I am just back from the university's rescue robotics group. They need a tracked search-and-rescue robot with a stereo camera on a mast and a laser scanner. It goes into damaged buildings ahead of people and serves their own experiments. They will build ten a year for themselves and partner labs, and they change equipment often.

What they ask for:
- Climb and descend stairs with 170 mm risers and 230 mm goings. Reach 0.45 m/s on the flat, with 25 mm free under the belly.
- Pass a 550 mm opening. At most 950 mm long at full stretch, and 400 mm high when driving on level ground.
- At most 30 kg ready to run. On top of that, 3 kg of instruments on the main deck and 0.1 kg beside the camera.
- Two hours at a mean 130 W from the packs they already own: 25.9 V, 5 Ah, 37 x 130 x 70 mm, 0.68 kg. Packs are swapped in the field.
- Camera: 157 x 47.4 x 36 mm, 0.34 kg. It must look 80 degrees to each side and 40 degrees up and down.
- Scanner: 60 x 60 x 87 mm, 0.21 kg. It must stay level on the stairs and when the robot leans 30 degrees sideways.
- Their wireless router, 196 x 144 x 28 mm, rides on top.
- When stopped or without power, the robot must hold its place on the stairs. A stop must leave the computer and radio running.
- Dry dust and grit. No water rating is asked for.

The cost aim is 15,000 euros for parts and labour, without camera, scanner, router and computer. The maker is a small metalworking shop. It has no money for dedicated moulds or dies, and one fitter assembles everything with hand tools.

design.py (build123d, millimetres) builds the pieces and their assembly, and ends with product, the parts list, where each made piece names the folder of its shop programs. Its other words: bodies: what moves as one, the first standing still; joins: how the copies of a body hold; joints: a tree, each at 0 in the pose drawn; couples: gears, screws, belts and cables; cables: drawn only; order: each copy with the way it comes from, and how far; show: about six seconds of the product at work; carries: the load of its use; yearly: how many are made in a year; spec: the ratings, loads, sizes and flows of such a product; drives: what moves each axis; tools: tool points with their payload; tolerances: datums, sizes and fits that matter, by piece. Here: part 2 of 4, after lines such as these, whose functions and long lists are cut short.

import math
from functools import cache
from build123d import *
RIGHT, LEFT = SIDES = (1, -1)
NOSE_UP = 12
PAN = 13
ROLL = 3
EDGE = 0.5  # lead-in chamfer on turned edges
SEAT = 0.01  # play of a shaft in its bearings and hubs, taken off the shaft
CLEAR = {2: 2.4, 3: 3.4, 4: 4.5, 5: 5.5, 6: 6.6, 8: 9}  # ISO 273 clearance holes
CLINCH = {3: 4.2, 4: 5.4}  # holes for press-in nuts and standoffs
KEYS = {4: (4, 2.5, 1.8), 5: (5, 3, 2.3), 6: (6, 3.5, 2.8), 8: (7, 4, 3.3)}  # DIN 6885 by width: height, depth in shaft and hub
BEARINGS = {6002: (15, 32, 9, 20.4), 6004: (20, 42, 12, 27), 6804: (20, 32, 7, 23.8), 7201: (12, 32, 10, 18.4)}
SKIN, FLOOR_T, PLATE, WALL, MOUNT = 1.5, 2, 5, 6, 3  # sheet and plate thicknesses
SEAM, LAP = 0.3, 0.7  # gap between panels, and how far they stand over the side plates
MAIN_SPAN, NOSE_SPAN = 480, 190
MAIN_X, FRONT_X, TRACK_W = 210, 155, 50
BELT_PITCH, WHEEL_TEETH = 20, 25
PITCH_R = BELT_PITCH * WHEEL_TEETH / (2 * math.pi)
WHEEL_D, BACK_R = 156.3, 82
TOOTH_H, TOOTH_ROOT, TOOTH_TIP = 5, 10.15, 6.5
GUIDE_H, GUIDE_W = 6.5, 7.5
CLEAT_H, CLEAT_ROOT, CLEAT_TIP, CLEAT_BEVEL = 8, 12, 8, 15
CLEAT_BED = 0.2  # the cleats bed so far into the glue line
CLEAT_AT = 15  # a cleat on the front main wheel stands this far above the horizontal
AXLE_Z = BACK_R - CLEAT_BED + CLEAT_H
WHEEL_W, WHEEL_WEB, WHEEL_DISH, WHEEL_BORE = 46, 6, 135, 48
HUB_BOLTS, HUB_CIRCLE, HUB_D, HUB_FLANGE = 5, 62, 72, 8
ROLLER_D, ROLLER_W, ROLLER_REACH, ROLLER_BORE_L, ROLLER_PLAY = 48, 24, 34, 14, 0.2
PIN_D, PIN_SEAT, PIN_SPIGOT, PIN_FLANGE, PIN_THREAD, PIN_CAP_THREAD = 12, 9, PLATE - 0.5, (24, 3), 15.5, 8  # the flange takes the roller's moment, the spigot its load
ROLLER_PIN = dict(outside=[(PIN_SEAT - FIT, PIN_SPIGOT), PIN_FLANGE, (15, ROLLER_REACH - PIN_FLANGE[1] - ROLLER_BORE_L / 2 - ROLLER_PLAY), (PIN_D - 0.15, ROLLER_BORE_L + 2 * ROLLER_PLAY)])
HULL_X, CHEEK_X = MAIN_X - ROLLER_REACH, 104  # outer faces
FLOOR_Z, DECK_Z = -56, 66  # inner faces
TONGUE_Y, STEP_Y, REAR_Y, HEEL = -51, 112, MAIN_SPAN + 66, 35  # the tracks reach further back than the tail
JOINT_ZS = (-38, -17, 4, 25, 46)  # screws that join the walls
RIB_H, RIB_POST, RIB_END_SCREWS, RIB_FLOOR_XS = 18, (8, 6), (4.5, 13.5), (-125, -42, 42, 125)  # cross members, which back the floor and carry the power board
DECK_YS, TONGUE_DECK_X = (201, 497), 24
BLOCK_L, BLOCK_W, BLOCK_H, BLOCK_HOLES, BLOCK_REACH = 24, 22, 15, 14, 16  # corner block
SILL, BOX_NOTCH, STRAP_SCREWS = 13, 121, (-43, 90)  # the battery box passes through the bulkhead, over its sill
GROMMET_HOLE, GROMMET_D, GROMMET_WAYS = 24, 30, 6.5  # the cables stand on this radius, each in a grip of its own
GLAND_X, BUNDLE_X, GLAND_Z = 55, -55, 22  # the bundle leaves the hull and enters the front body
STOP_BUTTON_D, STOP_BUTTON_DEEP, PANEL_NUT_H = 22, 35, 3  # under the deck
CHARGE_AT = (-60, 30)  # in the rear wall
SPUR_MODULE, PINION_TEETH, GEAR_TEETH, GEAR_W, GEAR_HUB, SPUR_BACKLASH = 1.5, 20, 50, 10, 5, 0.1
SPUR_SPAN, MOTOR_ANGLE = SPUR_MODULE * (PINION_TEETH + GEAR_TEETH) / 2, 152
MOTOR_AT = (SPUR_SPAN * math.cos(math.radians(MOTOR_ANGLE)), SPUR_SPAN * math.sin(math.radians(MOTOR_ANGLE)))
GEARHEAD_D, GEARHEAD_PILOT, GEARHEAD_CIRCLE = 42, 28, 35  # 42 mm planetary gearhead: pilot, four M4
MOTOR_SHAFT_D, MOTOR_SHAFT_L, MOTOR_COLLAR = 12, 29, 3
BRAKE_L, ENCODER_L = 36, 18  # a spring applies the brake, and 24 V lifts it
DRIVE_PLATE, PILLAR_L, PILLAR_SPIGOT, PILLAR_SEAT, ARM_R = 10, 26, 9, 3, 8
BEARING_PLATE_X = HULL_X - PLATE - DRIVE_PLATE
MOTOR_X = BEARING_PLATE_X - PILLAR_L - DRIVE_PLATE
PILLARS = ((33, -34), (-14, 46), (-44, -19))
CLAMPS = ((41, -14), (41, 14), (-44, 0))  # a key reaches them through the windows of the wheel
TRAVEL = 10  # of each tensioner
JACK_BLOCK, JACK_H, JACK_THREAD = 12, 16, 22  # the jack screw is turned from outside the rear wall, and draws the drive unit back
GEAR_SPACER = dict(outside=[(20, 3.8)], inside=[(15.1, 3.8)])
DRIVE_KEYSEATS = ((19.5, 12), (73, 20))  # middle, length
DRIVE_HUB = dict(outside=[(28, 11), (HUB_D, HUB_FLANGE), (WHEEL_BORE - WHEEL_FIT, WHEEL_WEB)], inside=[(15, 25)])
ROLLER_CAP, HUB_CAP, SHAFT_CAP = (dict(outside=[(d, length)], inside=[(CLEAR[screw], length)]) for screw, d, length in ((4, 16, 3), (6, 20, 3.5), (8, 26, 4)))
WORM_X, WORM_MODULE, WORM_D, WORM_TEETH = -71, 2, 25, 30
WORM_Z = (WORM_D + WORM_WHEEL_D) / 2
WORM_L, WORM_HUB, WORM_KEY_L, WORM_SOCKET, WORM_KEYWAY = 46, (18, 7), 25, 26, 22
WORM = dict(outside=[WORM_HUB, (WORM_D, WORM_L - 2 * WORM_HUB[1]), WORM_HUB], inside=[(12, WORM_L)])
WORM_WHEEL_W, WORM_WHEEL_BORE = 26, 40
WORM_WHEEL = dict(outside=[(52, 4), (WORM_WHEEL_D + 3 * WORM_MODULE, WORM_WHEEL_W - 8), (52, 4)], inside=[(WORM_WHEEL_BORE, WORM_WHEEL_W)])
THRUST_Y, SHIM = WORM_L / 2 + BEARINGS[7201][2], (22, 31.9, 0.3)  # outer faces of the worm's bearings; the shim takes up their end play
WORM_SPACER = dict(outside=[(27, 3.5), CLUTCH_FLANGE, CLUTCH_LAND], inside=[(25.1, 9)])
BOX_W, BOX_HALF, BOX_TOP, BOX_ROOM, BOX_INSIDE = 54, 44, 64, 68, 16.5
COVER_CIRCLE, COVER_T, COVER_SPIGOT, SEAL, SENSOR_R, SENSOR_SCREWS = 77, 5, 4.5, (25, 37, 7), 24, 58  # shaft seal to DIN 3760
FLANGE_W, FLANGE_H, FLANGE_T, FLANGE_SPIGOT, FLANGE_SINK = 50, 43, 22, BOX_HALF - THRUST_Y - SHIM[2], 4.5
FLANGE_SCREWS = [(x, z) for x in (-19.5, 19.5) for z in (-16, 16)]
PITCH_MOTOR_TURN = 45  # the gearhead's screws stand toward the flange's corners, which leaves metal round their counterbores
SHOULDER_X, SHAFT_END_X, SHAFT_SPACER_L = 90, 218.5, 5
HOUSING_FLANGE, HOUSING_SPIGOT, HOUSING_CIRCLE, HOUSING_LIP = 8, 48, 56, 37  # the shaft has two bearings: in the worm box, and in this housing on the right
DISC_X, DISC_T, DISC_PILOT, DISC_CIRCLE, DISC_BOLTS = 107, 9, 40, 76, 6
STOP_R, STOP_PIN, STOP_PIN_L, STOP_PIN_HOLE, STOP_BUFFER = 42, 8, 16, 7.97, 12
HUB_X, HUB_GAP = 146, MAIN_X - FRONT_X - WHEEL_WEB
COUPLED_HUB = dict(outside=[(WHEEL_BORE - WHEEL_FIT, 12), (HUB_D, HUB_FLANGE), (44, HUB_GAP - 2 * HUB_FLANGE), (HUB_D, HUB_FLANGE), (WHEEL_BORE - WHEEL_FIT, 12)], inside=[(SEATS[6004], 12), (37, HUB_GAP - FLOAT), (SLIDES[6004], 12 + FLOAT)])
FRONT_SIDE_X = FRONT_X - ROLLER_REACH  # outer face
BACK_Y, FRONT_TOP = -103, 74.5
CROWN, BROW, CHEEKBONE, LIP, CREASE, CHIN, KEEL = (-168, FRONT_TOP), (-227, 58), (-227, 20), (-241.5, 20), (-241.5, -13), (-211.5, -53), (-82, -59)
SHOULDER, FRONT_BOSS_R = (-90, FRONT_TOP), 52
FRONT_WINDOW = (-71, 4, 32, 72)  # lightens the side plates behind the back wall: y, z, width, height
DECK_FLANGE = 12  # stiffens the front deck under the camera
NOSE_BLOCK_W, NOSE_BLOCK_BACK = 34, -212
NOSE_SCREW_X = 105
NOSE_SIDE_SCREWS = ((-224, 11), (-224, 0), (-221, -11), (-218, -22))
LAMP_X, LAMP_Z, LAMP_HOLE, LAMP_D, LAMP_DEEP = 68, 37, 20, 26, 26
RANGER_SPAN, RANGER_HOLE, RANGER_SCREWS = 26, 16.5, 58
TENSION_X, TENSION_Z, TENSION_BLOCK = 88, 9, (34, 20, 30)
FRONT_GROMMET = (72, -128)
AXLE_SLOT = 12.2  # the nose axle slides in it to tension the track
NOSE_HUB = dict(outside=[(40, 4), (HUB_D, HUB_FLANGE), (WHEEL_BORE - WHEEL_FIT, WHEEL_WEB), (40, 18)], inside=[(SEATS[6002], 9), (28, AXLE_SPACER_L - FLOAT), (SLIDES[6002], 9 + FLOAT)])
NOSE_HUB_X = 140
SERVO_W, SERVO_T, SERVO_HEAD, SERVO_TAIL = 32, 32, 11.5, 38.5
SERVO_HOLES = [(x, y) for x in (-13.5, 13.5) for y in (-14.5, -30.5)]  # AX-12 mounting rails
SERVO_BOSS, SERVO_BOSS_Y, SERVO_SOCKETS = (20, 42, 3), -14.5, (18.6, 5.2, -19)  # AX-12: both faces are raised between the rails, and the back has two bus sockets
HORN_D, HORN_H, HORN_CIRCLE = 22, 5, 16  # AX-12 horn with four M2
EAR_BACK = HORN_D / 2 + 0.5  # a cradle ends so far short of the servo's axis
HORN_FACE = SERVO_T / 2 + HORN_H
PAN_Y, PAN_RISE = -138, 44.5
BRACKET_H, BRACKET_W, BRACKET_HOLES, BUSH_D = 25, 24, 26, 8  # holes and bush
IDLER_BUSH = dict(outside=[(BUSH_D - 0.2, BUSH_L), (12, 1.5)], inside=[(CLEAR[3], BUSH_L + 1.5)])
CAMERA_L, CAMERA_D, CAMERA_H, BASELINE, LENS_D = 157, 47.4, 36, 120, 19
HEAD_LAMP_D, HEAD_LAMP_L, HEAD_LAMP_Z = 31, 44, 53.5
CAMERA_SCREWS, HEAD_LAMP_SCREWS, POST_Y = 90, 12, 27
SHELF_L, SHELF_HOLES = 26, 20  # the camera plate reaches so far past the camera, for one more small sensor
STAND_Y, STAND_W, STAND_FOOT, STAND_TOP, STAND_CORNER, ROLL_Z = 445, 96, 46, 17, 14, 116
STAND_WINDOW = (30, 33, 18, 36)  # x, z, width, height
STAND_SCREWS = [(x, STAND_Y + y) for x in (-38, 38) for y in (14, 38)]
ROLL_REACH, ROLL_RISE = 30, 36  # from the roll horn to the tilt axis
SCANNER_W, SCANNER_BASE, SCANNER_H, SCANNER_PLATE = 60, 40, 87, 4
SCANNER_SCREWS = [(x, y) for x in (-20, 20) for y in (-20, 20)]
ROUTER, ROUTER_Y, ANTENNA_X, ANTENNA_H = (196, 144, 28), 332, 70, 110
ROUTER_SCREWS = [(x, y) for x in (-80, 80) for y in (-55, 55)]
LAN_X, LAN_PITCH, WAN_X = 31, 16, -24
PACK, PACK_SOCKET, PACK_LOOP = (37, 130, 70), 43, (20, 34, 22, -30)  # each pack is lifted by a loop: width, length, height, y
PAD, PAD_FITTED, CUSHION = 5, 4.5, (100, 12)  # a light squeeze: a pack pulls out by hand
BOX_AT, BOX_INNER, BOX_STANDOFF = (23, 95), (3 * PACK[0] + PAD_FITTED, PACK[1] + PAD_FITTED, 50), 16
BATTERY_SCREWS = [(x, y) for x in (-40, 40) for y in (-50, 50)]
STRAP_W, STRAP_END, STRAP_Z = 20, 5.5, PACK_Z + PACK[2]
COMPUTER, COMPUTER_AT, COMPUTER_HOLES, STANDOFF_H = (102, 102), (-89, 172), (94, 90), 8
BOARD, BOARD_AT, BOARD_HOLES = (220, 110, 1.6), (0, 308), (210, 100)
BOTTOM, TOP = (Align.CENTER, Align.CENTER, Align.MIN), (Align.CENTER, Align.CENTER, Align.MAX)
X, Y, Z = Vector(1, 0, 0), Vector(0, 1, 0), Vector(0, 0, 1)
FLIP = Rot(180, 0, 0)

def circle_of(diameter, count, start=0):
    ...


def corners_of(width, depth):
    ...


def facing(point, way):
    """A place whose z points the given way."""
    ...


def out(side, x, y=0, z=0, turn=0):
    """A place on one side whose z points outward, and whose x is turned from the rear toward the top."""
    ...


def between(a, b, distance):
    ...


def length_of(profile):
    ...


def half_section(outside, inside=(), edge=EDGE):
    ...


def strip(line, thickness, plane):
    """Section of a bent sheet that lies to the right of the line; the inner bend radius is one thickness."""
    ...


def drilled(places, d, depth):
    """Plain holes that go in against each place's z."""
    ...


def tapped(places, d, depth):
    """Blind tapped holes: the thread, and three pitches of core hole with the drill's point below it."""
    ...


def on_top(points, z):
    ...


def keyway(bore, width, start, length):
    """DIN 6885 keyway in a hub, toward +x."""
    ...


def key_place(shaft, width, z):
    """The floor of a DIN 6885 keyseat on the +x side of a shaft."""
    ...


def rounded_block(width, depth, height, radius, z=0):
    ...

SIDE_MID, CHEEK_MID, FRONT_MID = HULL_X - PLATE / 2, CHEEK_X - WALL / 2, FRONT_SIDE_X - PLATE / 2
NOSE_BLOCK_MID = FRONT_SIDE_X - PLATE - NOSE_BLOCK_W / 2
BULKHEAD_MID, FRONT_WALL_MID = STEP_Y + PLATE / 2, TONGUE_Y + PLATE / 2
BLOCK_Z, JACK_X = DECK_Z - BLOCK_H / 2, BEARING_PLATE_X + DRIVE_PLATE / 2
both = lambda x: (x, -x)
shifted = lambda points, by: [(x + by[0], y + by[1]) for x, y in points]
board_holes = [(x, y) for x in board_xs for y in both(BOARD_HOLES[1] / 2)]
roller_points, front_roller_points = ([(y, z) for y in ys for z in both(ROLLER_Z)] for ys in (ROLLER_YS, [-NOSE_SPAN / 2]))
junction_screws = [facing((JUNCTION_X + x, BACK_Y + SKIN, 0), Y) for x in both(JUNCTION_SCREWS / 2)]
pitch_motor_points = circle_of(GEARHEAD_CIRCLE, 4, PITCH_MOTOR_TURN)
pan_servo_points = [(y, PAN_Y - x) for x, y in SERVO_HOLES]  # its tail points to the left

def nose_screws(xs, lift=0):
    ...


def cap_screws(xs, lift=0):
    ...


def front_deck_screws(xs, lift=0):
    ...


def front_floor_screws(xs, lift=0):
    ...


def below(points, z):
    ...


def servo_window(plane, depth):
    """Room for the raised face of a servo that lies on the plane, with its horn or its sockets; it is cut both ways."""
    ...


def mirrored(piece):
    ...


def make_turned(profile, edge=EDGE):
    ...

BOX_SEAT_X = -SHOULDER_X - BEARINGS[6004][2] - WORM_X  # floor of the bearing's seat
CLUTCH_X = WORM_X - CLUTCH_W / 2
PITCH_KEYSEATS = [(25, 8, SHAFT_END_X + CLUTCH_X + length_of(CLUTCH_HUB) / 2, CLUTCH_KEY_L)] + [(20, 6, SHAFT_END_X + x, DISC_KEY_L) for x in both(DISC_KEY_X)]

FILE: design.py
def along_track(span, first, pitch, radius):
    """Places round a track whose wheels stand at x = 0 and x = span; y points out of the loop.
    first: the angle above the front at which the first one stands."""
    arc, places = math.pi * PITCH_R, []
    length = round(2 * (span + arc))
    count = length // pitch
    for k in range(count):
        s = (math.radians(90 + first) * PITCH_R + k * length / count) % length
        back, s = divmod(s, span + arc)
        angle, run = 180 * (1 - back) - math.degrees(min(s, arc) / PITCH_R), max(s - arc, 0)
        places.append(Pos(span - run if back else run, 0) * Rot(0, 0, angle) * Pos(0, radius))
    return places


def make_track_belt(span, first):
    land = WHEEL_D / 2
    with BuildPart() as belt:
        with BuildSketch():
            with Locations((span / 2, 0)):
                SlotCenterToCenter(span, 2 * BACK_R)
                SlotCenterToCenter(span, 2 * land, mode=Mode.SUBTRACT)
            with Locations(*along_track(span, first, BELT_PITCH, land)):
                Polygon((TOOTH_ROOT / 2, 0.5), (-TOOTH_ROOT / 2, 0.5), (-TOOTH_TIP / 2, -TOOTH_H), (TOOTH_TIP / 2, -TOOTH_H), align=None)
        extrude(amount=TRACK_W / 2, both=True)
        with BuildSketch(Plane.XY):  # the guide, which runs in the grooves of wheels and rollers
            with Locations((span / 2, 0)):
                SlotCenterToCenter(span, 2 * land + 2)
                SlotCenterToCenter(span, 2 * (land - GUIDE_H), mode=Mode.SUBTRACT)
        extrude(amount=GUIDE_W / 2, both=True)
    return belt.part


CLEAT_SECTION = [(-CLEAT_ROOT / 2, 0), (CLEAT_ROOT / 2, 0), (CLEAT_TIP / 2, CLEAT_H), (-CLEAT_TIP / 2, CLEAT_H)]


def make_cleat():
    lean = CLEAT_H * math.tan(math.radians(CLEAT_BEVEL))
    with BuildPart() as cleat:
        with BuildSketch():
            Polygon(*CLEAT_SECTION, align=None)
        extrude(amount=TRACK_W / 2, both=True)
        with BuildSketch(Plane.YZ):
            Polygon((0, -TRACK_W / 2), (CLEAT_H, lean - TRACK_W / 2), (CLEAT_H, TRACK_W / 2 - lean), (0, TRACK_W / 2), align=None)
        extrude(amount=CLEAT_ROOT, both=True, mode=Mode.INTERSECT)
    return cleat.part


# ---------------------------------------------------------------- front body

def make_front_side_plate():
    with BuildPart() as plate:
        with BuildSketch(Plane.YZ) as outline:
            with BuildLine():
                hub = CenterArc((0, 0), FRONT_BOSS_R, -85, 160)
                Polyline(hub @ 1, SHOULDER, CROWN, BROW, CHEEKBONE, LIP, CREASE, CHIN, KEEL, hub @ 0)
            make_face()
            for corner, radius in ((BROW, 2), (LIP, 2), (CREASE, 2), (KEEL, 10), (SHOULDER, 10)):
                fillet(outline.vertices().sort_by_distance(corner)[0], radius)
            Circle(DISC_PILOT / 2, mode=Mode.SUBTRACT)
            with Locations(*circle_of(DISC_CIRCLE, DISC_BOLTS, 30)):
                Circle(CLEAR[5] / 2, mode=Mode.SUBTRACT)
            with Locations(*front_roller_points):
                Circle(PIN_SEAT / 2, mode=Mode.SUBTRACT)
            with Locations(FRONT_WINDOW[:2]):
                RectangleRounded(*FRONT_WINDOW[2:], 10, mode=Mode.SUBTRACT)
            with Locations((-NOSE_SPAN, 0)):
                SlotCenterToCenter(TRAVEL, AXLE_SLOT, mode=Mode.SUBTRACT)
        extrude(amount=PLATE / 2, both=True)
        drilled([out(RIGHT, PLATE / 2, y, z) for y, z in NOSE_SIDE_SCREWS], CLEAR[4], PLATE)
        tapped(cap_screws((0,)) + front_deck_screws((0,)) + front_floor_screws((0,)), 3, 8)
    return plate.part


def nose_block_outline():
    toe = between(CREASE, CHIN, 40)
    with BuildSketch(Plane.YZ) as outline:
        Polygon((NOSE_BLOCK_BACK, LIP[1] - 1), (LIP[0], LIP[1] - 1), CREASE, toe, (NOSE_BLOCK_BACK, toe[1]), align=None)
        fillet(outline.vertices(), 2)
    return outline.sketch


def make_right_nose_block():
    with BuildPart() as block:
        extrude(nose_block_outline(), amount=NOSE_BLOCK_W / 2, both=True)
        tapped([out(RIGHT, NOSE_BLOCK_W / 2, y, z) for y, z in NOSE_SIDE_SCREWS], 4, 8.5)
        tapped(nose_screws((NOSE_SCREW_X - NOSE_BLOCK_MID,)), 4, 7.5)
        drilled([facing((TENSION_X - NOSE_BLOCK_MID, LIP[0], TENSION_Z), -Y)], CLEAR[4], NOSE_BLOCK_BACK - LIP[0])  # the block backs the tension screw's head
    return block.part


def make_left_nose_block():
    return mirrored(make_right_nose_block())


def make_nose_panel():
    with BuildPart() as panel:
        extrude(strip([(CHEEKBONE[0] - SKIN - SEAM, LIP[1]), LIP, CREASE, between(CHIN, CREASE, SEAM)], SKIN, Plane.YZ), amount=FRONT_SIDE_X + LAP, both=True)
        drilled(nose_screws(both(NOSE_SCREW_X), SKIN), CLEAR[4], SKIN)
        drilled([facing((x, LIP[0] - SKIN, TENSION_Z), -Y) for x in both(TENSION_X)], CLEAR[4], SKIN)
    return panel.part


def make_nose_cap():
    face = lambda xs: [facing((x, BROW[0] - SKIN, LAMP_Z), -Y) for x in xs]
    with BuildPart() as cap:
        extrude(strip([between(CROWN, BROW, SEAM), BROW, between(CHEEKBONE, BROW, SEAM)], SKIN, Plane.YZ), amount=FRONT_SIDE_X + LAP, both=True)
        drilled(cap_screws(both(FRONT_MID), SKIN), CLEAR[3], SKIN)
        drilled(face(both(LAMP_X)), LAMP_HOLE + 0.3, SKIN)
        drilled(face(both(RANGER_SPAN / 2)), RANGER_HOLE, SKIN)
        drilled(face(both(RANGER_SCREWS / 2)), CLEAR[2], SKIN)
    return cap.part


def make_front_deck():
    fore, aft = CROWN[0] + SEAM + SKIN, BACK_Y + SKIN + 2 * SEAM  # the rear flange laps over the back wall
    with BuildPart() as deck:
        extrude(strip([(aft, -DECK_FLANGE), (aft, 0), (fore, 0), (fore, -DECK_FLANGE)], SKIN, Plane.YZ), amount=FRONT_SIDE_X - PLATE - 0.5, both=True)
        with Locations((0, (fore + aft) / 2)):  # ears that lie on the side plates
            Box(2 * (FRONT_SIDE_X + LAP), aft - fore - 2 * SKIN - 1, SKIN, align=BOTTOM)
        drilled([Pos(0, 0, -FRONT_TOP) * p for p in front_deck_screws(both(FRONT_MID), SKIN)], CLEAR[3], SKIN)
        servo_window(Plane((0, PAN_Y, 0), -Y, Z), SKIN)
        drilled(on_top(pan_servo_points, SKIN), CLEAR[2], SKIN)
        drilled(on_top([FRONT_GROMMET], SKIN), GROMMET_HOLE, SKIN)
    return deck.part


def make_front_floor():
    corner = between(CHIN, KEEL, math.dist(CHIN, KEEL) * (BACK_Y - CHIN[0]) / (KEEL[0] - CHIN[0]))
    with BuildPart() as floor:
        extrude(strip([between(CHIN, KEEL, SEAM), corner, (BACK_Y, FRONT_TOP - SEAM)], SKIN, Plane.YZ), amount=FRONT_SIDE_X - PLATE - 0.5, both=True)
        extrude(strip([between(CHIN, KEEL, SEAM), between(corner, CHIN, 8)], SKIN, Plane.YZ), amount=FRONT_SIDE_X + LAP, both=True)
        drilled(front_floor_screws(both(FRONT_MID), SKIN), CLEAR[3], SKIN)
        drilled([facing((BUNDLE_X, BACK_Y + SKIN, -GLAND_Z), Y)], GROMMET_HOLE, SKIN)
        drilled(junction_screws, CLEAR[3], SKIN)
    return floor.part


def make_tension_block():
    width, depth, height = TENSION_BLOCK
    with BuildPart() as block:
        Box(depth, height, width, align=TOP)
        drilled([Pos(0, 0, 0)], CLEAR[8], width)
        drilled([facing((depth / 2, y, TENSION_X - FRONT_SIDE_X + PLATE), X) for y in both(TENSION_Z)], 4, depth)  # one for each hand
    return block.part


# ---------------------------------------------------------------- sensor mounts

CRADLE_HALF = SERVO_T / 2 + 0.05


def cradle(reach, low, high, servo):
    """A U on a servo horn. Its ears hold the next servo, which lies on the given plane, by the rails of its two faces."""
    half = CRADLE_HALF
    extrude(strip([(-half, reach), (-half, SKIN), (half, SKIN), (half, reach)], SKIN, Plane.XZ.offset(-high)), amount=high - low, dir=-Y)
    drilled(on_top(circle_of(HORN_CIRCLE, 4, 45), SKIN), CLEAR[2], SKIN)
    drilled(on_top([(0, 0)], SKIN), BUSH_D, SKIN)
    servo_window(servo, half + SKIN)
    drilled([servo.location * Pos(x, y, half + SKIN) for x, y in SERVO_HOLES], CLEAR[2], 2 * (half + SKIN))


def make_pan_cradle():
    with BuildPart() as piece:
        cradle(PAN_RISE - EAR_BACK, -17.5, 17.5, Plane((0, 0, PAN_RISE), Y, X))
    return piece.part


def make_roll_cradle():
    with BuildPart() as piece:
        cradle(ROLL_REACH + 16.5, -12, ROLL_RISE - EAR_BACK, Plane((0, ROLL_RISE, ROLL_REACH), -Z, X))
    return piece.part


def make_tilt_bracket():
    web, tip = BRACKET_H - SKIN, -BRACKET_W / 2
    with BuildPart() as bracket:
        extrude(strip([(HORN_FACE, tip), (HORN_FACE, web), (-HORN_FACE, web), (-HORN_FACE, tip)], SKIN, Plane.XZ), amount=BRACKET_W / 2, both=True)
        with BuildSketch(Plane.YZ):  # round ends of the legs
            Rectangle(2 * BRACKET_W, BRACKET_W, align=(Align.CENTER, Align.MAX))
            Circle(BRACKET_W / 2, mode=Mode.SUBTRACT)
        extrude(amount=2 * HORN_FACE, both=True, mode=Mode.SUBTRACT)
        drilled([out(side, HORN_FACE + SKIN) for side in SIDES], BUSH_D, SKIN)
        drilled([out(side, HORN_FACE + SKIN, y, z) for side in SIDES for y, z in circle_of(HORN_CIRCLE, 4, 45)], CLEAR[2], SKIN)
        drilled(on_top([(x, 0) for x in both(BRACKET_HOLES / 2)], BRACKET_H), CLEAR[3], SKIN)
    return bracket.part


def make_idler_bush():
    return make_turned(IDLER_BUSH, 0.3)


def make_camera_plate():
    with BuildPart() as plate:
        extrude(strip([(0, MOUNT), (POST_Y, MOUNT), (POST_Y, MOUNT + HEAD_LAMP_Z + 8)], MOUNT, Plane.YZ), amount=BRACKET_W / 2, both=True)
        with BuildSketch():
            with Locations((-CAMERA_SCREWS / 2 - 13, 0)):
                RectangleRounded(CAMERA_SCREWS / 2 + 13 + CAMERA_L / 2 + SHELF_L, 36, 4, align=(Align.MIN, Align.CENTER))
        extrude(amount=MOUNT)
        drilled(on_top([(CAMERA_L / 2 + SHELF_L / 2, y) for y in both(SHELF_HOLES / 2)], MOUNT), CLEAR[3], MOUNT)
        drilled(on_top([(x, 0) for x in both(BRACKET_HOLES / 2) + both(CAMERA_SCREWS / 2)], MOUNT), CLEAR[3], MOUNT)
        drilled([facing((x, POST_Y + MOUNT, MOUNT + HEAD_LAMP_Z), Y) for x in both(HEAD_LAMP_SCREWS / 2)], CLEAR[4], MOUNT)
    return plate.part


def make_scanner_plate():
    with BuildPart() as plate:
        rounded_block(SCANNER_W + 4, SCANNER_W, SCANNER_PLATE, 4)
        drilled(on_top(SCANNER_SCREWS, SCANNER_PLATE), CLEAR[3], SCANNER_PLATE)
        drilled(on_top([(x, 0) for x in both(BRACKET_HOLES / 2)], SCANNER_PLATE), 3, SCANNER_PLATE)
    return plate.part


def make_scanner_stand():
    servo = Plane((0, MOUNT, ROLL_Z - DECK_Z - SKIN), -X, Y)
    with BuildPart() as stand:
        extrude(strip([(MOUNT, servo.origin.Z + STAND_TOP), (MOUNT, MOUNT), (STAND_FOOT, MOUNT)], MOUNT, Plane.YZ), amount=STAND_W / 2, both=True)
        chamfer(stand.edges().filter_by(Axis.Y).group_by(Axis.Z)[-1], STAND_CORNER)  # the scanner swings over these corners
        with BuildSketch(Plane.XZ):  # windows, which leave a post at each side
            with Locations(*[(x, STAND_WINDOW[1]) for x in both(STAND_WINDOW[0])]):
                RectangleRounded(*STAND_WINDOW[2:], 3)
        extrude(amount=-MOUNT, mode=Mode.SUBTRACT)
        servo_window(servo, MOUNT)
        drilled([servo.location * Pos(x, y) for x, y in SERVO_HOLES], CLEAR[2], MOUNT)
        drilled(on_top(shifted(STAND_SCREWS, (0, -STAND_Y)), MOUNT), CLEAR[4], MOUNT)
    return stand.part


# ---------------------------------------------------------------- battery box and power board

def make_battery_box():
    width, depth, height = BOX_INNER
    with BuildPart() as box:
        for plane, span, across in ((Plane.XZ, width, depth), (Plane.YZ, depth, width)):
            extrude(strip([(-span / 2, height), (-span / 2, SKIN), (span / 2, SKIN), (span / 2, height)], SKIN, plane), amount=across / 2 - 4, both=True)
        drilled(on_top(BATTERY_SCREWS, SKIN), CLEAR[3], SKIN)
    return box.part


def make_battery_pad():
    with BuildPart() as pad:
        rounded_block(BOX_INNER[0] - 8, BOX_INNER[1] - 8, PAD, 3)
        drilled(on_top(BATTERY_SCREWS, PAD), 9, PAD)
    return pad.part


def make_battery_cushion():
    with BuildPart() as cushion:
        rounded_block(*CUSHION, PAD, 3)
    return cushion.part


pack_points = [(k * PACK[0] + PAD_FITTED / 2, PAD_FITTED / 2) for k in (-1, 0, 1)]  # the cushions press the packs into one corner


def make_battery_strap():
    left, right = STRAP_SCREWS
    with BuildPart() as strap:
        with BuildSketch():
            with Locations(((left + right) / 2, 0)):
                RectangleRounded(right - left + 2 * STRAP_END, STRAP_W, 4)
        extrude(amount=MOUNT)
        drilled(on_top([(x, 0) for x in STRAP_SCREWS], MOUNT), CLEAR[3], MOUNT)
    return strap.part


def make_power_board():
    with BuildPart() as board:
        rounded_block(*BOARD, 3)
        drilled(on_top(board_holes, BOARD[2]), 3.2, BOARD[2])
    return board.part


# ---------------------------------------------------------------- bought parts

HEADS = {"ISO4762": {2: (3.8, 2), 3: (5.5, 3), 4: (7, 4), 5: (8.5, 5), 6: (10, 6), 8: (13, 8)},
         "ISO7380": {3: (5.7, 1.65), 4: (7.6, 2.2), 5: (9.5, 2.75), 6: (10.5, 3.3), 8: (14, 4.4)}}


@cache
def make_screw(standard, d, length):
    head, high = HEADS[standard][d]
    key = {2: 1.5, 3: 2, 4: 2.5, 5: 3, 6: 4, 8: 5}[d] if standard == "ISO7380" else {2: 1.5, 3: 2.5, 4: 3, 5: 4, 6: 5, 8: 6}[d]
    crown = [(0.46 * head, 0.4 * high), (0.35 * head, 0.75 * high), (0.23 * head, high)] if standard == "ISO7380" else [(0.45 * head, high)]
    with BuildPart() as screw:
        with BuildSketch(Plane.XZ):
            Polygon((0, -length), (0.38 * d, -length), (d / 2, 0.12 * d - length), (d / 2, 0), (head / 2, 0), (head / 2, high * (0.15 if standard == "ISO7380" else 0.9)), *crown, (0, high), align=None)
        revolve(axis=Axis.Z)
        with BuildSketch(Plane.XY.offset(high)):
            RegularPolygon(key / 2, 6, major_radius=False)
        extrude(amount=-0.55 * high, mode=Mode.SUBTRACT)
    return screw.part


def make_worm():
    """Drawn to its pitch cylinder, without its thread."""
    with BuildPart() as worm:
        revolve(half_section(**WORM), Axis.Z)
        keyway(12, 4, 0, WORM_L)
    return worm.part


def make_worm_wheel():
    """Drawn to the pitch surface of its throat, without its teeth."""
    with BuildPart() as wheel:
        revolve(half_section(**WORM_WHEEL), Axis.Z)
        with Locations((0, 0, WORM_WHEEL_W / 2)):
            Torus(WORM_Z, WORM_D / 2 + 0.1, mode=Mode.SUBTRACT)
    return wheel.part


def make_shaft_seal():
    bore, outside, width = SEAL
    with BuildPart() as seal:
        with BuildSketch(Plane.XZ):  # case and lip; the open side looks at the grease
            Polygon((outside / 2, 0), (outside / 2, width), (bore / 2 + 1, width), (bore / 2 - 0.05, 2), (bore / 2 + 2, 0.5), (bore / 2 + 2.5, width - 1.5), (outside / 2 - 1.5, width - 1.5), (outside / 2 - 1.5, 0), align=None)
        revolve(axis=Axis.Z)
    return seal.part


@cache
def make_ring(bore, outside, width, edge=0):
    with BuildPart() as ring:
        Cylinder(outside / 2, width, align=BOTTOM)
        if bore:
            drilled([Pos(0, 0, width)], bore, width)
        if edge:
            chamfer(ring.edges().filter_by(GeomType.CIRCLE), edge)
    return ring.part


def make_inner_ring(number):
    bore, _, width, split = BEARINGS[number]
    return make_ring(bore, split, width, 0.3)


def make_outer_ring(number):
    _, outside, width, split = BEARINGS[number]
    return make_ring(split + 0.5, outside, width, 0.3)


def make_key(width, length):
    with BuildPart() as key:
        with BuildSketch():
            SlotOverall(length, width)
        extrude(amount=KEYS[width][0])
    return key.part


def make_clinch_nut(d):
    body, high = {3: (6.3, 1.5), 4: (7.9, 2)}[d]
    with BuildPart() as nut:
        Cylinder(body / 2, high, align=BOTTOM)
        Cylinder(CLINCH[d] / 2, 0.9, align=TOP)
        drilled([Pos(0, 0, high)], d, high + 0.9)
    return nut.part


def make_panel_nut(d, flats):
    with BuildPart() as nut:
        with BuildSketch():
            RegularPolygon(flats / 2, 6, major_radius=False)
            Circle(d / 2, mode=Mode.SUBTRACT)
        extrude(amount=PANEL_NUT_H)
    return nut.part


def make_grommet(grips, radius=GROMMET_WAYS):
    with BuildPart() as grommet:
        with Locations((0, 0, -SKIN - 1.5)):
            Cylinder(GROMMET_D / 2 - 2, 1.5, align=BOTTOM)
        Cylinder(GROMMET_HOLE / 2, SKIN, align=TOP)
        Cylinder(GROMMET_D / 2, 2, align=BOTTOM)
        fillet(grommet.faces().sort_by(Axis.Z)[-1].edges(), 1)
        for way, d in grips.items():
            drilled(on_top([circle_of(2 * radius, 5)[way]], 2), d, SKIN + 3.5)
    return grommet.part


def make_gland():
    with BuildPart() as gland:
        Cylinder(8, 8, align=TOP)
        with BuildSketch():
            RegularPolygon(9.5, 6, major_radius=False)
        extrude(amount=3.5)
        Cylinder(7.6, 25, align=BOTTOM)
        with Locations((0, 0, 5.5)):
            Cylinder(10.6, 15, align=BOTTOM)
        drilled([Pos(0, 0, 25)], 9, 33)
    return gland.part


def make_gearmotor(gearhead, d, length):
    """Brushed motor with a 42 mm planetary gearhead, its brake if it has one, and an encoder; the mounting face lies at z = 0."""
    with BuildPart() as motor:
        Cylinder(GEARHEAD_D / 2, gearhead, align=TOP)
        Cylinder(d / 2, gearhead + length, align=TOP)
        Cylinder((GEARHEAD_PILOT - 0.02) / 2, 2, align=BOTTOM)
        rounded_block(30, 34, ENCODER_L, 8, -gearhead - length - ENCODER_L)
        drilled([Pos(0, 0, 2)], 15.1, 14)
        drilled(on_top(circle_of(GEARHEAD_CIRCLE, 4), 0), 4, 10)
    return motor.part


def make_gearmotor_shaft():
    with BuildPart() as shaft:
        with Locations((0, 0, -11.8)):
            Cylinder(7.5, 11.8 + MOTOR_COLLAR, align=BOTTOM)
        Cylinder((MOTOR_SHAFT_D - SEAT) / 2, MOTOR_SHAFT_L, align=BOTTOM)
        chamfer(shaft.edges().group_by(Axis.Z)[-1], EDGE)
        with BuildSketch(key_place(MOTOR_SHAFT_D, 4, 16)):  # its own key
            SlotOverall(20, 3.98)
        extrude(amount=KEYS[4][0])
        drilled([Pos(0, 0, MOTOR_SHAFT_L)], 4, 10)
    return shaft.part


def make_pitch_sensor():
    with BuildPart() as sensor:
        Cylinder(SENSOR_R, 14, align=BOTTOM)
        with BuildSketch():
            SlotCenterToCenter(SENSOR_SCREWS, 10)
        extrude(amount=3)
        drilled([Pos(0, 0, 14)], 31.2, 14)
        drilled(on_top(circle_of(SENSOR_SCREWS, 2), 3), CLEAR[3], 3)
    return sensor.part


def make_servo():
    back, (socket_w, socket_l, socket_y) = SERVO_T / 2 + SERVO_BOSS[2], SERVO_SOCKETS
    with BuildPart() as servo:
        with BuildSketch() as plan:
            with Locations((0, SERVO_HEAD)):
                Rectangle(SERVO_W, SERVO_HEAD + SERVO_TAIL, align=(Align.CENTER, Align.MAX))
            chamfer(plan.vertices().group_by(Axis.Y)[-1], 5)
        extrude(amount=SERVO_T / 2, both=True)
        with Locations(*[(x, -SERVO_TAIL / 2, 0) for x in both(SERVO_W / 2)]):  # waist between the mounting rails
            Box(7, 2 * SERVO_TAIL, SERVO_T - 14, mode=Mode.SUBTRACT)
        with BuildSketch():
            with Locations((0, SERVO_BOSS_Y)):
                RectangleRounded(*SERVO_BOSS[:2], 2)
        extrude(amount=back, both=True)
        with Locations((0, socket_y, -back)):  # bus sockets, side by side
            Box(socket_w, socket_l, 5, align=BOTTOM, mode=Mode.SUBTRACT)
        drilled([Pos(0, 0, back)], HORN_D + 0.6, SERVO_BOSS[2])
        drilled([facing((0, SERVO_HEAD, -8), Y)], 3, 0.5)  # window of its status lamp
        drilled(on_top(SERVO_HOLES, SERVO_T / 2) + below(SERVO_HOLES, -SERVO_T / 2), 2, 6)
        drilled([Pos(0, 0, SERVO_T / 2)], 8.1, 8)
        drilled(below([(0, 0)], -back), 3, 7)
    return servo.part


def make_servo_horn():
    with BuildPart() as horn:
        with Locations((0, 0, HORN_FACE)):
            Cylinder(HORN_D / 2, HORN_H - 0.3, align=TOP)
            Cylinder(4, HORN_H + 7.8, align=TOP)
        drilled(on_top(circle_of(HORN_CIRCLE, 4, 45), HORN_FACE), 2, HORN_H - 0.3)
    return horn.part


lens_places = [facing((x, -CAMERA_D / 2, CAMERA_H / 2), -Y) for x in both(BASELINE / 2)]
CAMERA_SOCKET = (40, CAMERA_D / 2 + 6, CAMERA_H / 2)


def make_stereo_camera():
    with BuildPart() as camera:
        Box(CAMERA_L, CAMERA_D, CAMERA_H, align=BOTTOM)
        fillet(camera.edges().filter_by(Axis.Y), 2)
        drilled(lens_places, 28, 1)
        drilled(lens_places, LENS_D, 5)
        with Locations(CAMERA_SOCKET):  # IEEE 1394 socket
            Box(14, 6, 9, align=(Align.CENTER, Align.MAX, Align.CENTER))
        drilled(below([(x, 0) for x in both(BRACKET_HOLES / 2) + both(CAMERA_SCREWS / 2)], 0), 3, 7)
    return camera.part


def make_lens(d):
    with BuildPart() as lens:
        Cylinder(d / 2, 3, align=BOTTOM)
        fillet(lens.edges().sort_by(Axis.Z)[-1], 1)
    return lens.part


def make_led_cluster():
    with BuildPart() as cluster:
        Cylinder(9, 2, align=BOTTOM)
        with Locations(*on_top([(0, 0)] + circle_of(11, 6), 2)):
            Cylinder(2.3, 1.6, align=BOTTOM)
        fillet(cluster.edges().group_by(Axis.Z)[-1], 1.2)
    return cluster.part


def make_head_lamp():
    lugs = circle_of(HEAD_LAMP_D - 1, 4, 45)
    with BuildPart() as lamp:
        revolve(half_section([(26, 6), *[(22, 2), (26, 2)] * 4, (26, HEAD_LAMP_L - 38), (HEAD_LAMP_D, 16)], edge=0.5), Axis.Z)  # cooling ribs and bezel
        with Locations(*on_top(lugs, HEAD_LAMP_L)):  # lugs for the bezel's screws
            Cylinder(3.5, 12, align=TOP)
        drilled(on_top(lugs, HEAD_LAMP_L), 3.5, 1)
        drilled([Pos(0, 0, HEAD_LAMP_L)], 24, 3.5)
        drilled(below([(x, 0) for x in both(HEAD_LAMP_SCREWS / 2)], 0), 4, 7)
    return lamp.part


def make_panel_fitting(thread, bezel, high, deep, window=0):
    """A fitting with a threaded barrel; the panel's face lies at z = 0."""
    with BuildPart() as fitting:
        Cylinder(bezel / 2, high, align=BOTTOM)
        chamfer(fitting.edges().sort_by(Axis.Z)[-1], 0.8)
        Cylinder(thread / 2, deep, align=TOP)
        if window:
            drilled([Pos(0, 0, high)], window, 3)
    return fitting.part


def make_stop_button():
    with BuildPart() as button:
        add(make_panel_fitting(STOP_BUTTON_D, 25, 2, STOP_BUTTON_DEEP))
        with Locations((0, 0, 2)):
            Cylinder(9.5, 3, align=BOTTOM)
        fillet(button.edges().sort_by(Axis.Z)[-1], 2)
    return button.part


def make_main_switch():
    with BuildPart() as switch:
        Cylinder(6, 9, align=BOTTOM)
        Cylinder(6, SKIN, align=TOP)
        with Locations((0, 0, -SKIN)):
            Box(17, 28, 18, align=TOP)
        with Locations(Pos(0, 0, 7) * Rot(-14, 0, 0)):
            Cone(1.8, 2.8, 12, align=BOTTOM)
    return switch.part


def make_ranger():
    with BuildPart() as ranger:
        with Locations((0, 0, -SKIN)):
            Box(RANGER_SCREWS + 8, 22, 14, align=TOP)
        with Locations(*[(x, 0, 0) for x in both(RANGER_SPAN / 2)]):
            Cylinder(8, SKIN, align=TOP)
        drilled(on_top([(x, 0) for x in both(RANGER_SPAN / 2)], 0), 13, 5)
        drilled(on_top([(x, 0) for x in both(RANGER_SCREWS / 2)], -SKIN), 2, 6)
    return ranger.part


def make_laser_scanner():
    with BuildPart() as scanner:
        rounded_block(SCANNER_W, SCANNER_W, SCANNER_BASE, 5)
        chamfer(scanner.faces().sort_by(Axis.Z)[-1].edges(), 2)
        with BuildSketch(Plane.XZ):  # conical window, band and cap
            Polygon((0, SCANNER_BASE), (22, SCANNER_BASE), (24.5, 69), (26, 69), (26, 79), (25, 79), (25, SCANNER_H - 2), (23, SCANNER_H), (0, SCANNER_H), align=None)
        revolve(axis=Axis.Z)
        with BuildSketch(Plane.XY.offset(8)):  # seam between base and case
            RectangleRounded(SCANNER_W + 2, SCANNER_W + 2, 6)
            RectangleRounded(SCANNER_W - 1, SCANNER_W - 1, 4.5, mode=Mode.SUBTRACT)
        extrude(amount=0.8, mode=Mode.SUBTRACT)
        with Locations((0, -SCANNER_W / 2, 24)):  # recess for the rating plate
            Box(26, 1, 20, mode=Mode.SUBTRACT)
        drilled(below(SCANNER_SCREWS, 0), 3, 6)
    return scanner.part


PORT_Z = 13


def make_router():
    width, depth, height = ROUTER
    with BuildPart() as router:
        rounded_block(width, depth, height, 8)
        fillet(router.faces().sort_by(Axis.Z)[-1].edges(), 3)
        with Locations((LAN_X, -depth / 2, PORT_Z)):
            Box(4 * LAN_PITCH + 2, 32, 15, mode=Mode.SUBTRACT)
        with Locations((WAN_X, -depth / 2, PORT_Z)):
            Box(12, 24, 9, mode=Mode.SUBTRACT)
        for x in both(ANTENNA_X + 4):
            with Locations(facing((x, -depth / 2, PORT_Z), -Y)):
                Cylinder(5, 10, align=BOTTOM)
            with Locations((x, -depth / 2 - 12, PORT_Z - 6)):
                Cylinder(5.5, 30, align=BOTTOM)
                Cone(5, 3, ANTENNA_H + 6, align=BOTTOM)
        drilled(below(ROUTER_SCREWS, 0), 3, 8)
    return router.part


def make_lan_sockets():
    with BuildPart() as sockets:
        Box(4 * LAN_PITCH + 2, 16, 15, align=(Align.CENTER, Align.MIN, Align.CENTER))
        with GridLocations(LAN_PITCH, 1, 4, 1):  # RJ45
            Box(11.8, 24, 8.4, mode=Mode.SUBTRACT)
    return sockets.part


def make_battery():
    loop_w, loop_l, loop_h, loop_y = PACK_LOOP
    with BuildPart() as pack:
        Box(*PACK, align=BOTTOM)
        fillet(pack.edges().filter_by(Axis.Y), 3)
        with Locations((0, PACK_SOCKET, PACK[2])):  # XT60 socket
            Box(16, 8, 6, align=BOTTOM)
        with BuildSketch(Plane.YZ):
            with Locations((loop_y, PACK[2] - 1)):
                RectangleRounded(loop_l, loop_h, 5, align=(Align.CENTER, Align.MIN))
                with Locations((0, 1)):
                    RectangleRounded(loop_l - 2, loop_h - 2, 4, align=(Align.CENTER, Align.MIN), mode=Mode.SUBTRACT)
        extrude(amount=loop_w / 2, both=True)
    return pack.part


def make_cased_unit(size, screws, socket):
    """A driver, converter, resistor, sensor or junction block in its own case, with a socket strip on top and M3 threads below."""
    with BuildPart() as unit:
        rounded_block(*size, 2)
        with Locations((0, 0, size[2])):
            Box(*socket, 5, align=BOTTOM)
        drilled(below(screws, 0), 3, 8)
    return unit.part


def make_computer():
    with BuildPart() as computer:
        rounded_block(*COMPUTER, 1.6, 3)
        with Locations((-8, -8, 1.6)):  # heat sink
            Box(60, 60, 20, align=BOTTOM)
        with Locations((-8, -8, 6)):
            with GridLocations(6, 1, 9, 1):
                Box(3.5, 60, 16, align=BOTTOM, mode=Mode.SUBTRACT)
        with Locations((-8, -8, 21.6)):  # fan
            Box(50, 50, 10, align=BOTTOM)
            Cylinder(23.5, 10, align=BOTTOM, mode=Mode.SUBTRACT)
            Cylinder(12, 10, align=BOTTOM)
        with Locations((0, COMPUTER[1] / 2 - 9, 1.6)):  # power, USB, LAN and IEEE 1394 sockets
            Box(78, 18, 15, align=BOTTOM)
        drilled(on_top(corners_of(*COMPUTER_HOLES), 1.6), 3.2, 1.6)
    return computer.part


# ---------------------------------------------------------------- where each copy goes, in the order of assembly

SCREWS = {
    "Floor screw": ("ISO7380", 3, 8), "Unit screw": ("ISO7380", 3, 8), "Router screw": ("ISO7380", 3, 8), "Strap screw": ("ISO7380", 3, 12),
    "Front panel screw": ("ISO7380", 3, 8), "Battery box screw": ("ISO7380", 3, 5), "Board screw": ("ISO7380", 3, 8), "Sensor screw": ("ISO7380", 3, 8),
    "Wall screw": ("ISO7380", 3, 12), "Camera screw": ("ISO7380", 3, 10), "Bush screw": ("ISO7380", 3, 10), "Scanner plate screw": ("ISO7380", 3, 5),
    "Block screw": ("ISO7380", 4, 12), "Nose screw": ("ISO7380", 4, 8), "Stand screw": ("ISO7380", 4, 8), "Lamp screw": ("ISO7380", 4, 8), "Roller cap screw": ("ISO7380", 4, 8),
    "Cover screw": ("ISO7380", 4, 12), "Motor screw": ("ISO7380", 4, 16), "Housing screw": ("ISO4762", 4, 14), "Flange screw": ("ISO4762", 4, 30), "Hatch screw": ("ISO7380", 4, 8), "Load screw": ("ISO7380", 4, 8),
    "Pitch motor screw": ("ISO4762", 4, 25), "Tension screw": ("ISO4762", 4, 55), "Deck screw": ("ISO7380", 5, 12), "Wheel screw": ("ISO4762", 5, 14), "Worm box screw": ("ISO7380", 5, 12),
    "Disc screw": ("ISO4762", 5, 14), "Pillar screw": ("ISO4762", 5, 45), "Jack screw": ("ISO4762", 5, 35), "Roller screw": ("ISO7380", 6, 16),
    "Clamp screw": ("ISO7380", 6, 16), "Hub screw": ("ISO7380", 6, 12), "Shaft screw": ("ISO7380", 8, 16), "Axle screw": ("ISO4762", 8, 45),
    "Servo screw": ("ISO4762", 2, 6), "Ranger screw": ("ISO4762", 2, 6), "Roll servo screw": ("ISO4762", 2, 8),
}
# Every screw is locked. Those that are undone in service, or sit in plastics that thread lock would crack, are bought with a nylon patch
PATCHED = ("Deck screw", "Hatch screw", "Load screw", "Strap screw", "Battery box screw", "Clamp screw", "Jack screw", "Axle screw", "Tension screw", "Board screw", "Router screw", "Ranger screw",
           "Sensor screw", "Roller cap screw")
WASHER = (6.4, 12, 1.6)
HAND = {RIGHT: "right", LEFT: "left"}
TOOTH = 360 / WHEEL_TEETH
MAIN_TURN = 180 - CLEAT_AT  # a tooth gap of the coupled wheels, from the rear
REAR_TURN = MAIN_TURN  # the main span is a whole number of pitches, the nose span half a pitch more
NOSE_CLEAT_AT = CLEAT_AT - NOSE_UP - TOOTH / 2

hull = Pos(0, 0, AXLE_Z)
front = hull * Rot(-NOSE_UP, 0, 0)
pan_servo = front * Pos(0, PAN_Y, FRONT_TOP - SERVO_T / 2) * Rot(0, 0, -90)
pan = front * Pos(0, PAN_Y, FRONT_TOP + HORN_H) * Rot(0, 0, PAN)
tilt = pan * Pos(0, 0, PAN_RISE)
roll_servo = hull * Location(Plane((0, STAND_Y + MOUNT + SERVO_T / 2, ROLL_Z), -X, Y))
roll = roll_servo * Pos(0, 0, HORN_FACE) * Rot(0, 0, ROLL)
scanner_tilt = Pos((roll * Pos(0, ROLL_RISE, ROLL_REACH)).position) * Rot(0, ROLL, 0)
on_floor, on_deck = hull * Pos(0, 0, FLOOR_Z), hull * Pos(0, 0, DECK_Z + SKIN)
worm_axis = hull * Location(Plane((WORM_X, 0, WORM_Z), Z, Y))

at, bodies, joins = {}, {"hull": []}, []
titled = lambda screw: screw + (", nylon patch" if screw in PATCHED else ", thread lock")
up = lambda z: Pos(0, 0, z)
listed = lambda v: [round(c, 4) + 0 for c in v]
way_of = lambda place, way=Z: (place * Pos(way)).position - place.position
last = lambda name, back=0: f"{name}-{len(at[name]) - back}"


def fit(name, body, places, way=None, travel=30, to=None, how="press"):
    """Adds copies to a body. They come in along way, or each along its own z; to: the copy that they are joined to."""
    steps = {}
    for place in places if isinstance(places, list) else [places]:
        at.setdefault(name, []).append(place)
        bodies.setdefault(body, []).append(last(name))
        steps.setdefault(tuple(listed(way or way_of(place))), []).append(last(name))
        if to:
            joins.append([last(name), last(to), how])
    return [{"put": copies, "from": list(key), "travel": travel} for key, copies in steps.items()]


def joined(name, to, how="press"):
    """A join that is made when a group goes in."""
    joins.append([last(name), last(to), how])
    return []


def screwed(name, body, frame, places):
    return fit(titled(name), body, [frame * place for place in places], travel=SCREWS[name][2] + 2)


def together(*steps):
    """The parts of one bought unit go in as one."""
    return [{**steps[0][0], "put": [copy for step in steps for copy in step[0]["put"]]}]


def aside(name, way, travel, *steps):
    return [{"group": name, "steps": sum(steps, [])}, {"put": ["@" + name], "from": listed(way), "travel": travel}]

def bearing(number, inner_body, outer_body, place, seat=None, way=None, travel=30, how="press"):
    return together(fit(f"Bearing {number} outer ring", outer_body, place, way, travel, seat, how), fit(f"Bearing {number} inner ring", inner_body, place))


def shaft_end(body, place, name, cap, screw=None):
    return fit(f"{name} cap", body, place, travel=10) + screwed(screw or f"{name} screw", body, place, [up(length_of(cap))])


def wheel_on(body, place, flipped=False):
    place = place * FLIP if flipped else place
    return (fit("Wheel", body, place, travel=60) + fit("Clamp ring", body, place * up(WHEEL_WEB / 2))
        + screwed("Wheel screw", body, place, on_top(circle_of(HUB_CIRCLE, HUB_BOLTS), WHEEL_WEB / 2 + SKIN)))


roller_joints = []


def roller_pins(body, frame, side, x, points):
    places = [frame * out(side, x, y, z) for y, z in points]
    return (fit("Roller pin", body, [place * up(-PIN_SPIGOT) for place in places], travel=10)
        + fit("Washer", body, [place * up(-PLATE) * FLIP for place in places], travel=10)
        + fit(titled("Roller screw"), body, [place * up(-PLATE - WASHER[2]) * FLIP for place in places], travel=SCREWS["Roller screw"][2] + 2))


def rollers(body, frame, side, x, points):
    steps = []
    for y, z in points:
        name, place = f"roller {len(roller_joints) + 1}", frame * out(side, x, y, z)
        roller_joints.append((name, body, place, SIDES.index(side) + 1))
        steps += fit("Roller", name, place * up(ROLLER_REACH - ROLLER_W / 2)) + shaft_end(body, place * up(length_of(ROLLER_PIN) - PIN_SPIGOT), "Roller", ROLLER_CAP, "Roller cap screw")
    return steps


def corner_block(place):
    """The place lies on the inner face of its wall, and points out of the hull."""
    return fit("Corner block", "hull", place, -way_of(place)) + screwed("Block screw", "hull", place, on_top([(d, 0) for d in both(BLOCK_HOLES / 2)], PLATE))


def pitch_unit():
    shaft, face, hub = front * out(RIGHT, -SHAFT_END_X), hull * out(RIGHT, WORM_X), front * out(RIGHT, CLUTCH_X)
    cover, sensor = face * up(BOX_W / 2 - COVER_SPIGOT), face * up(BOX_W / 2 + COVER_T)
    flange, worm_shaft = hull * Location(Plane((WORM_X, BOX_HALF, WORM_Z), X, Y)), worm_axis * up(-THRUST_Y)
    return aside("pitch unit", X, 140,
        fit("Worm box", "hull", hull * Pos(WORM_X, 0, 0)),
        bearing(6004, "front body", "hull", face * up(BOX_SEAT_X), "Worm box", travel=70),
        bearing(7201, "worm", "hull", worm_shaft, travel=100),
        aside("pitch shaft", X, 200,
            fit("Pitch shaft", "front body", shaft),
            fit("Clutch key", "front body", shaft * key_place(*PITCH_KEYSEATS[0][:3])),
            aside("clutch", -X, 180,
                fit("Clutch hub", "front body", hub),
                fit("Tolerance ring", "front body", hub, -X, to="Clutch hub"),
                fit("Worm wheel", "front body", front * out(RIGHT, WORM_X - WORM_WHEEL_W / 2), -X, to="Tolerance ring")),
            joined("Clutch hub", "Pitch shaft"),
            fit("Worm spacer", "front body", hub * up(-length_of(WORM_SPACER)), -X, 150)),
        aside("worm box cover", X, 280, fit("Worm box cover", "hull", cover), fit("Shaft seal", "hull", cover, -X, to="Worm box cover")),
        screwed("Cover screw", "hull", sensor, on_top(circle_of(COVER_CIRCLE, 4, 45), 0)),
        aside("worm", Y, 100,
            fit("Worm shaft", "worm", worm_shaft),
            bearing(7201, "worm", "hull", worm_axis * up(WORM_L / 2), way=-Y, travel=70),
            fit("Worm key", "worm", worm_shaft * key_place(12, 4, THRUST_Y), travel=10),
            fit("Worm", "worm", worm_axis * up(-WORM_L / 2), -Y, 70)),
        fit("Shim", "hull", worm_axis * up(THRUST_Y), travel=40),
        aside("pitch motor", Y, 50,
            fit("Motor flange", "hull", flange),
            together(fit("Pitch gearmotor", "hull", flange * up(FLANGE_T) * Rot(0, 0, PITCH_MOTOR_TURN) * FLIP, Y, 50), fit("Pitch gearmotor shaft", "worm", worm_axis * up(BOX_HALF + FLANGE_T) * FLIP)),
            screwed("Pitch motor screw", "hull", flange, below(pitch_motor_points, FLANGE_SINK))),
        screwed("Flange screw", "hull", flange, on_top(FLANGE_SCREWS, FLANGE_T)),
        together(fit("Pitch encoder", "hull", sensor * Rot(0, 0, 90), travel=270), fit("Pitch encoder rotor", "front body", sensor * up(0.5), to="Pitch shaft", how="clamp")),
        screwed("Sensor screw", "hull", sensor, on_top(circle_of(SENSOR_SCREWS, 2, 90), 3)))


def right_cheek():
    housing = hull * out(RIGHT, SHOULDER_X)
    return aside("right cheek", X, 140,
        fit("Right cheek", "hull", hull * Pos(CHEEK_MID, 0, 0)),
        fit("Pitch housing", "hull", housing, -X),
        screwed("Housing screw", "hull", housing, below(circle_of(HOUSING_CIRCLE, 4, 45), 0)),
        bearing(6004, "front body", "hull", housing, "Pitch housing", -X, how="glue"))


def drive_unit(side):
    drive, motor = f"{HAND[side]} sprocket", f"{HAND[side]} pinion"
    unit, turn = hull * out(side, 0, MAIN_SPAN), Rot(0, 0, side * REAR_TURN)
    mesh = MOTOR_ANGLE + 180 + 180 / PINION_TEETH + (MOTOR_ANGLE - side * REAR_TURN) * GEAR_TEETH / PINION_TEETH
    face = unit * Pos(*MOTOR_AT, MOTOR_X)
    pinion, shaft = face * Rot(0, 0, mesh) * up(MOTOR_COLLAR), unit * turn * up(MOTOR_X + 2)
    gear_x = MOTOR_X + DRIVE_PLATE + 4
    return aside(f"{HAND[side]} drive unit", -side * X, 60,
        fit("Motor plate", "hull", unit * up(MOTOR_X)),
        bearing(6002, drive, "hull", unit * up(MOTOR_X + 1), "Motor plate"),
        together(fit("Drive gearmotor", "hull", face, -side * X, 40), fit("Drive gearmotor shaft", motor, pinion * up(-MOTOR_COLLAR))),
        screwed("Motor screw", "hull", face, on_top(circle_of(GEARHEAD_CIRCLE, 4), DRIVE_PLATE)),
        fit("Pinion", motor, pinion),
        aside(f"{HAND[side]} drive shaft", side * X, 40,
            fit("Drive shaft", drive, shaft),
            fit("Gear key", drive, shaft * key_place(15, 5, DRIVE_KEYSEATS[0][0])),
            fit("Spur gear", drive, unit * turn * up(gear_x), -side * X, 40),
            fit("Gear spacer", drive, unit * up(gear_x - length_of(GEAR_SPACER)), -side * X)),
        fit("Gear pillar", "hull", [unit * Pos(x, y, MOTOR_X + DRIVE_PLATE - PILLAR_SEAT + 0.5) for x, y in PILLARS]),
        aside(f"{HAND[side]} bearing plate", side * X, 60,
            fit("Bearing plate", "hull", unit * up(BEARING_PLATE_X)),
            bearing(6002, drive, "hull", unit * up(BEARING_PLATE_X), "Bearing plate", -side * X),
            bearing(6804, motor, "hull", unit * Pos(*MOTOR_AT, BEARING_PLATE_X), "Bearing plate", -side * X, how="glue")),
        screwed("Pillar screw", "hull", unit, below(PILLARS, MOTOR_X)))


def hull_side(side):
    unit, jack = hull * out(side, HULL_X, MAIN_SPAN), hull * out(side, HULL_X - PLATE, REAR_Y - JACK_BLOCK / 2)
    return aside(f"{HAND[side]} side", side * X, 280,
        fit(f"{HAND[side].title()} side plate", "hull", hull * Pos(side * SIDE_MID, 0, 0)),
        roller_pins("hull", hull, side, HULL_X, roller_points),
        *[corner_block(hull * out(side, HULL_X - PLATE, y, BLOCK_Z)) for y in DECK_YS],
        drive_unit(side),
        fit("Washer", "hull", [unit * Pos(x, y) for x, y in CLAMPS], travel=10),
        screwed("Clamp screw", "hull", unit, on_top(CLAMPS, WASHER[2])),
        fit("Jack block", "hull", jack, -side * X),
        screwed("Block screw", "hull", jack, on_top([(0, d) for d in both(BLOCK_HOLES / 2)], PLATE)),
    ) + screwed("Wall screw", "hull", hull, [out(side, HULL_X, BULKHEAD_MID, z) for z in JOINT_ZS])


def front_side(side):
    axis, axle = front * out(side, 0), front * out(side, 0, -NOSE_SPAN)
    disc, pin = axis * up(DISC_X), axis * Pos(STOP_R, 0, DISC_X + DISC_T - STOP_PIN_L)
    seat = PITCH_KEYSEATS[1 if side == RIGHT else 2]
    return (fit("Shaft spacer", "front body", axis * up(DISC_X - SHAFT_SPACER_L), travel=130)
        + fit("Disc key", "front body", front * out(RIGHT, -SHAFT_END_X) * key_place(*seat[:3]), travel=20)
        + aside(f"{HAND[side]} disc", side * X, 130,
            fit("Pitch disc", "front body", disc),
            fit("Stop pin", "front body", pin, -side * X, to="Pitch disc"),
            fit("Stop buffer", "front body", pin, -side * X, to="Stop pin"))
        + aside(f"{HAND[side]} front side", side * X, 150,
            fit("Front side plate", "front body", front * Pos(side * FRONT_MID, 0, 0)),
            fit(f"{HAND[side].title()} nose block", "front body", front * Pos(side * NOSE_BLOCK_MID, 0, 0), -side * X),
            screwed("Block screw", "front body", front, [out(side, FRONT_SIDE_X, y, z) for y, z in NOSE_SIDE_SCREWS]),
            fit("Nose axle", "front body", axle * up(FRONT_SIDE_X - PLATE + 0.5)),
            fit("Tension block", "front body", axle * up(FRONT_SIDE_X - PLATE), -side * X),
            screwed("Axle screw", "front body", axle, [up(FRONT_SIDE_X - PLATE - TENSION_BLOCK[0]) * FLIP]),
            roller_pins("front body", front, side, FRONT_SIDE_X, front_roller_points))
        + screwed("Disc screw", "front body", axis, on_top(circle_of(DISC_CIRCLE, DISC_BOLTS, 30), FRONT_SIDE_X)))


def track(name, body, frame, span, first):
    # The cleats are glued to the belt on the bench, and the belt goes on with its last wheel while the tensioner is slack; here it is laid round the wheels
    steps = [{"put": step["put"], "in_place": "wound"} for step in fit(name, body, frame)]
    return steps + fit("Cleat", body, [frame * place for place in along_track(span, first, 2 * BELT_PITCH, BACK_R - CLEAT_BED)], way_of(frame), 60, name, "glue")


def running_gear(side):
    nose, coupled, drive = (f"{HAND[side]} {name}" for name in ("nose wheel", "coupled wheels", "sprocket"))
    axle, axis = front * out(side, 0, -NOSE_SPAN, turn=180 - NOSE_CLEAT_AT), hull * out(side, 0, turn=MAIN_TURN)
    rear, hub_end = hull * out(side, 0, MAIN_SPAN, turn=REAR_TURN), HUB_X + length_of(COUPLED_HUB)
    nose_end, drive_end = NOSE_HUB_X + length_of(NOSE_HUB), MAIN_X + WHEEL_WEB / 2
    return (rollers("front body", front, side, FRONT_SIDE_X, front_roller_points) + rollers("hull", hull, side, HULL_X, roller_points)
        + aside(nose, side * X, 60,
            fit("Nose hub", nose, axle * up(NOSE_HUB_X)),
            bearing(6002, "front body", nose, axle * up(NOSE_HUB_X), "Nose hub", -side * X),
            fit("Axle spacer", "front body", axle * up(NOSE_HUB_X + 9), travel=40),
            bearing(6002, "front body", nose, axle * up(nose_end - 9), "Nose hub", how="glue"),
            wheel_on(nose, axle * up(FRONT_X)))
        + shaft_end("front body", axle * up(nose_end), "Hub", HUB_CAP)
        + fit("Shaft spacer", "front body", axis * up(HUB_X - SHAFT_SPACER_L), travel=90)
        + aside(coupled, side * X, 110,
            fit("Coupled hub", coupled, axis * up(HUB_X)),
            bearing(6004, "front body", coupled, axis * up(HUB_X), "Coupled hub", -side * X),
            fit("Hub spacer", "front body", axis * up(HUB_X + 12), travel=70),
            bearing(6004, "front body", coupled, axis * up(hub_end - 12), "Coupled hub", how="glue"),
            wheel_on(coupled, axis * up(FRONT_X), True),
            wheel_on(coupled, axis * up(MAIN_X)))
        + shaft_end("front body", axis * up(hub_end), "Shaft", SHAFT_CAP)
        + fit("Axle spacer", drive, rear * up(BEARING_PLATE_X + 9), travel=50)
        + fit("Hub key", drive, rear * up(MOTOR_X + 2) * key_place(15, 5, DRIVE_KEYSEATS[1][0]), travel=15)
        + aside(drive, side * X, 50, fit("Drive hub", drive, rear * up(drive_end - length_of(DRIVE_HUB))), wheel_on(drive, rear * up(MAIN_X)))
        + shaft_end(drive, rear * up(drive_end), "Hub", HUB_CAP)
        + track("Front track belt", "front body", front * out(RIGHT, side * FRONT_X, -NOSE_SPAN), NOSE_SPAN, NOSE_CLEAT_AT)
        + track("Main track belt", "hull", hull * out(RIGHT, side * MAIN_X), MAIN_SPAN, CLEAT_AT))


def servo(body, horn_body, place, horn, way):
    return together(fit("Servo", body, place, way, 60), fit("Servo horn", horn_body, horn))


def tilt_stage(name, body, head, frame, way, *load):
    """The tilt servo between the ears of its cradle, and the U-bracket on its horn and idler."""
    horn = frame * out(RIGHT, 0)
    return (servo(body, head, horn, horn, way)
        + screwed("Servo screw", body, horn, on_top(SERVO_HOLES, CRADLE_HALF + SKIN) + below(SERVO_HOLES, -CRADLE_HALF - SKIN))
        + aside(name, way_of(frame), 50, fit("Tilt bracket", head, frame), *[step() for step in load])
        + screwed("Servo screw", head, horn, on_top(circle_of(HORN_CIRCLE, 4, 45), HORN_FACE + SKIN))
        + fit("Idler bush", body, frame * out(LEFT, SERVO_T / 2 + SERVO_BOSS[2]), travel=15)
        + screwed("Bush screw", body, frame, [out(LEFT, SERVO_T / 2 + SERVO_BOSS[2] + length_of(IDLER_BUSH))]))


plate, scanner_plate = tilt * up(BRACKET_H), scanner_tilt * up(BRACKET_H)
camera = plate * up(MOUNT)
head_lamp = plate * Location(Plane((0, POST_Y, MOUNT + HEAD_LAMP_Z), X, -Y))
router, battery_box = on_deck * Pos(0, ROUTER_Y), on_floor * Pos(*BOX_AT, BOX_STANDOFF - FLOOR_T)
power_board, strap = on_floor * Pos(*BOARD_AT, RIB_H + RIB_POST[1]), hull * Pos(0, BULKHEAD_MID, STRAP_Z)
charge_socket = hull * facing((CHARGE_AT[0], REAR_Y + FLOOR_T, CHARGE_AT[1]), Y)
nose_face = lambda x: front * Location(Plane((x, BROW[0] - SKIN, LAMP_Z), X, -Y))
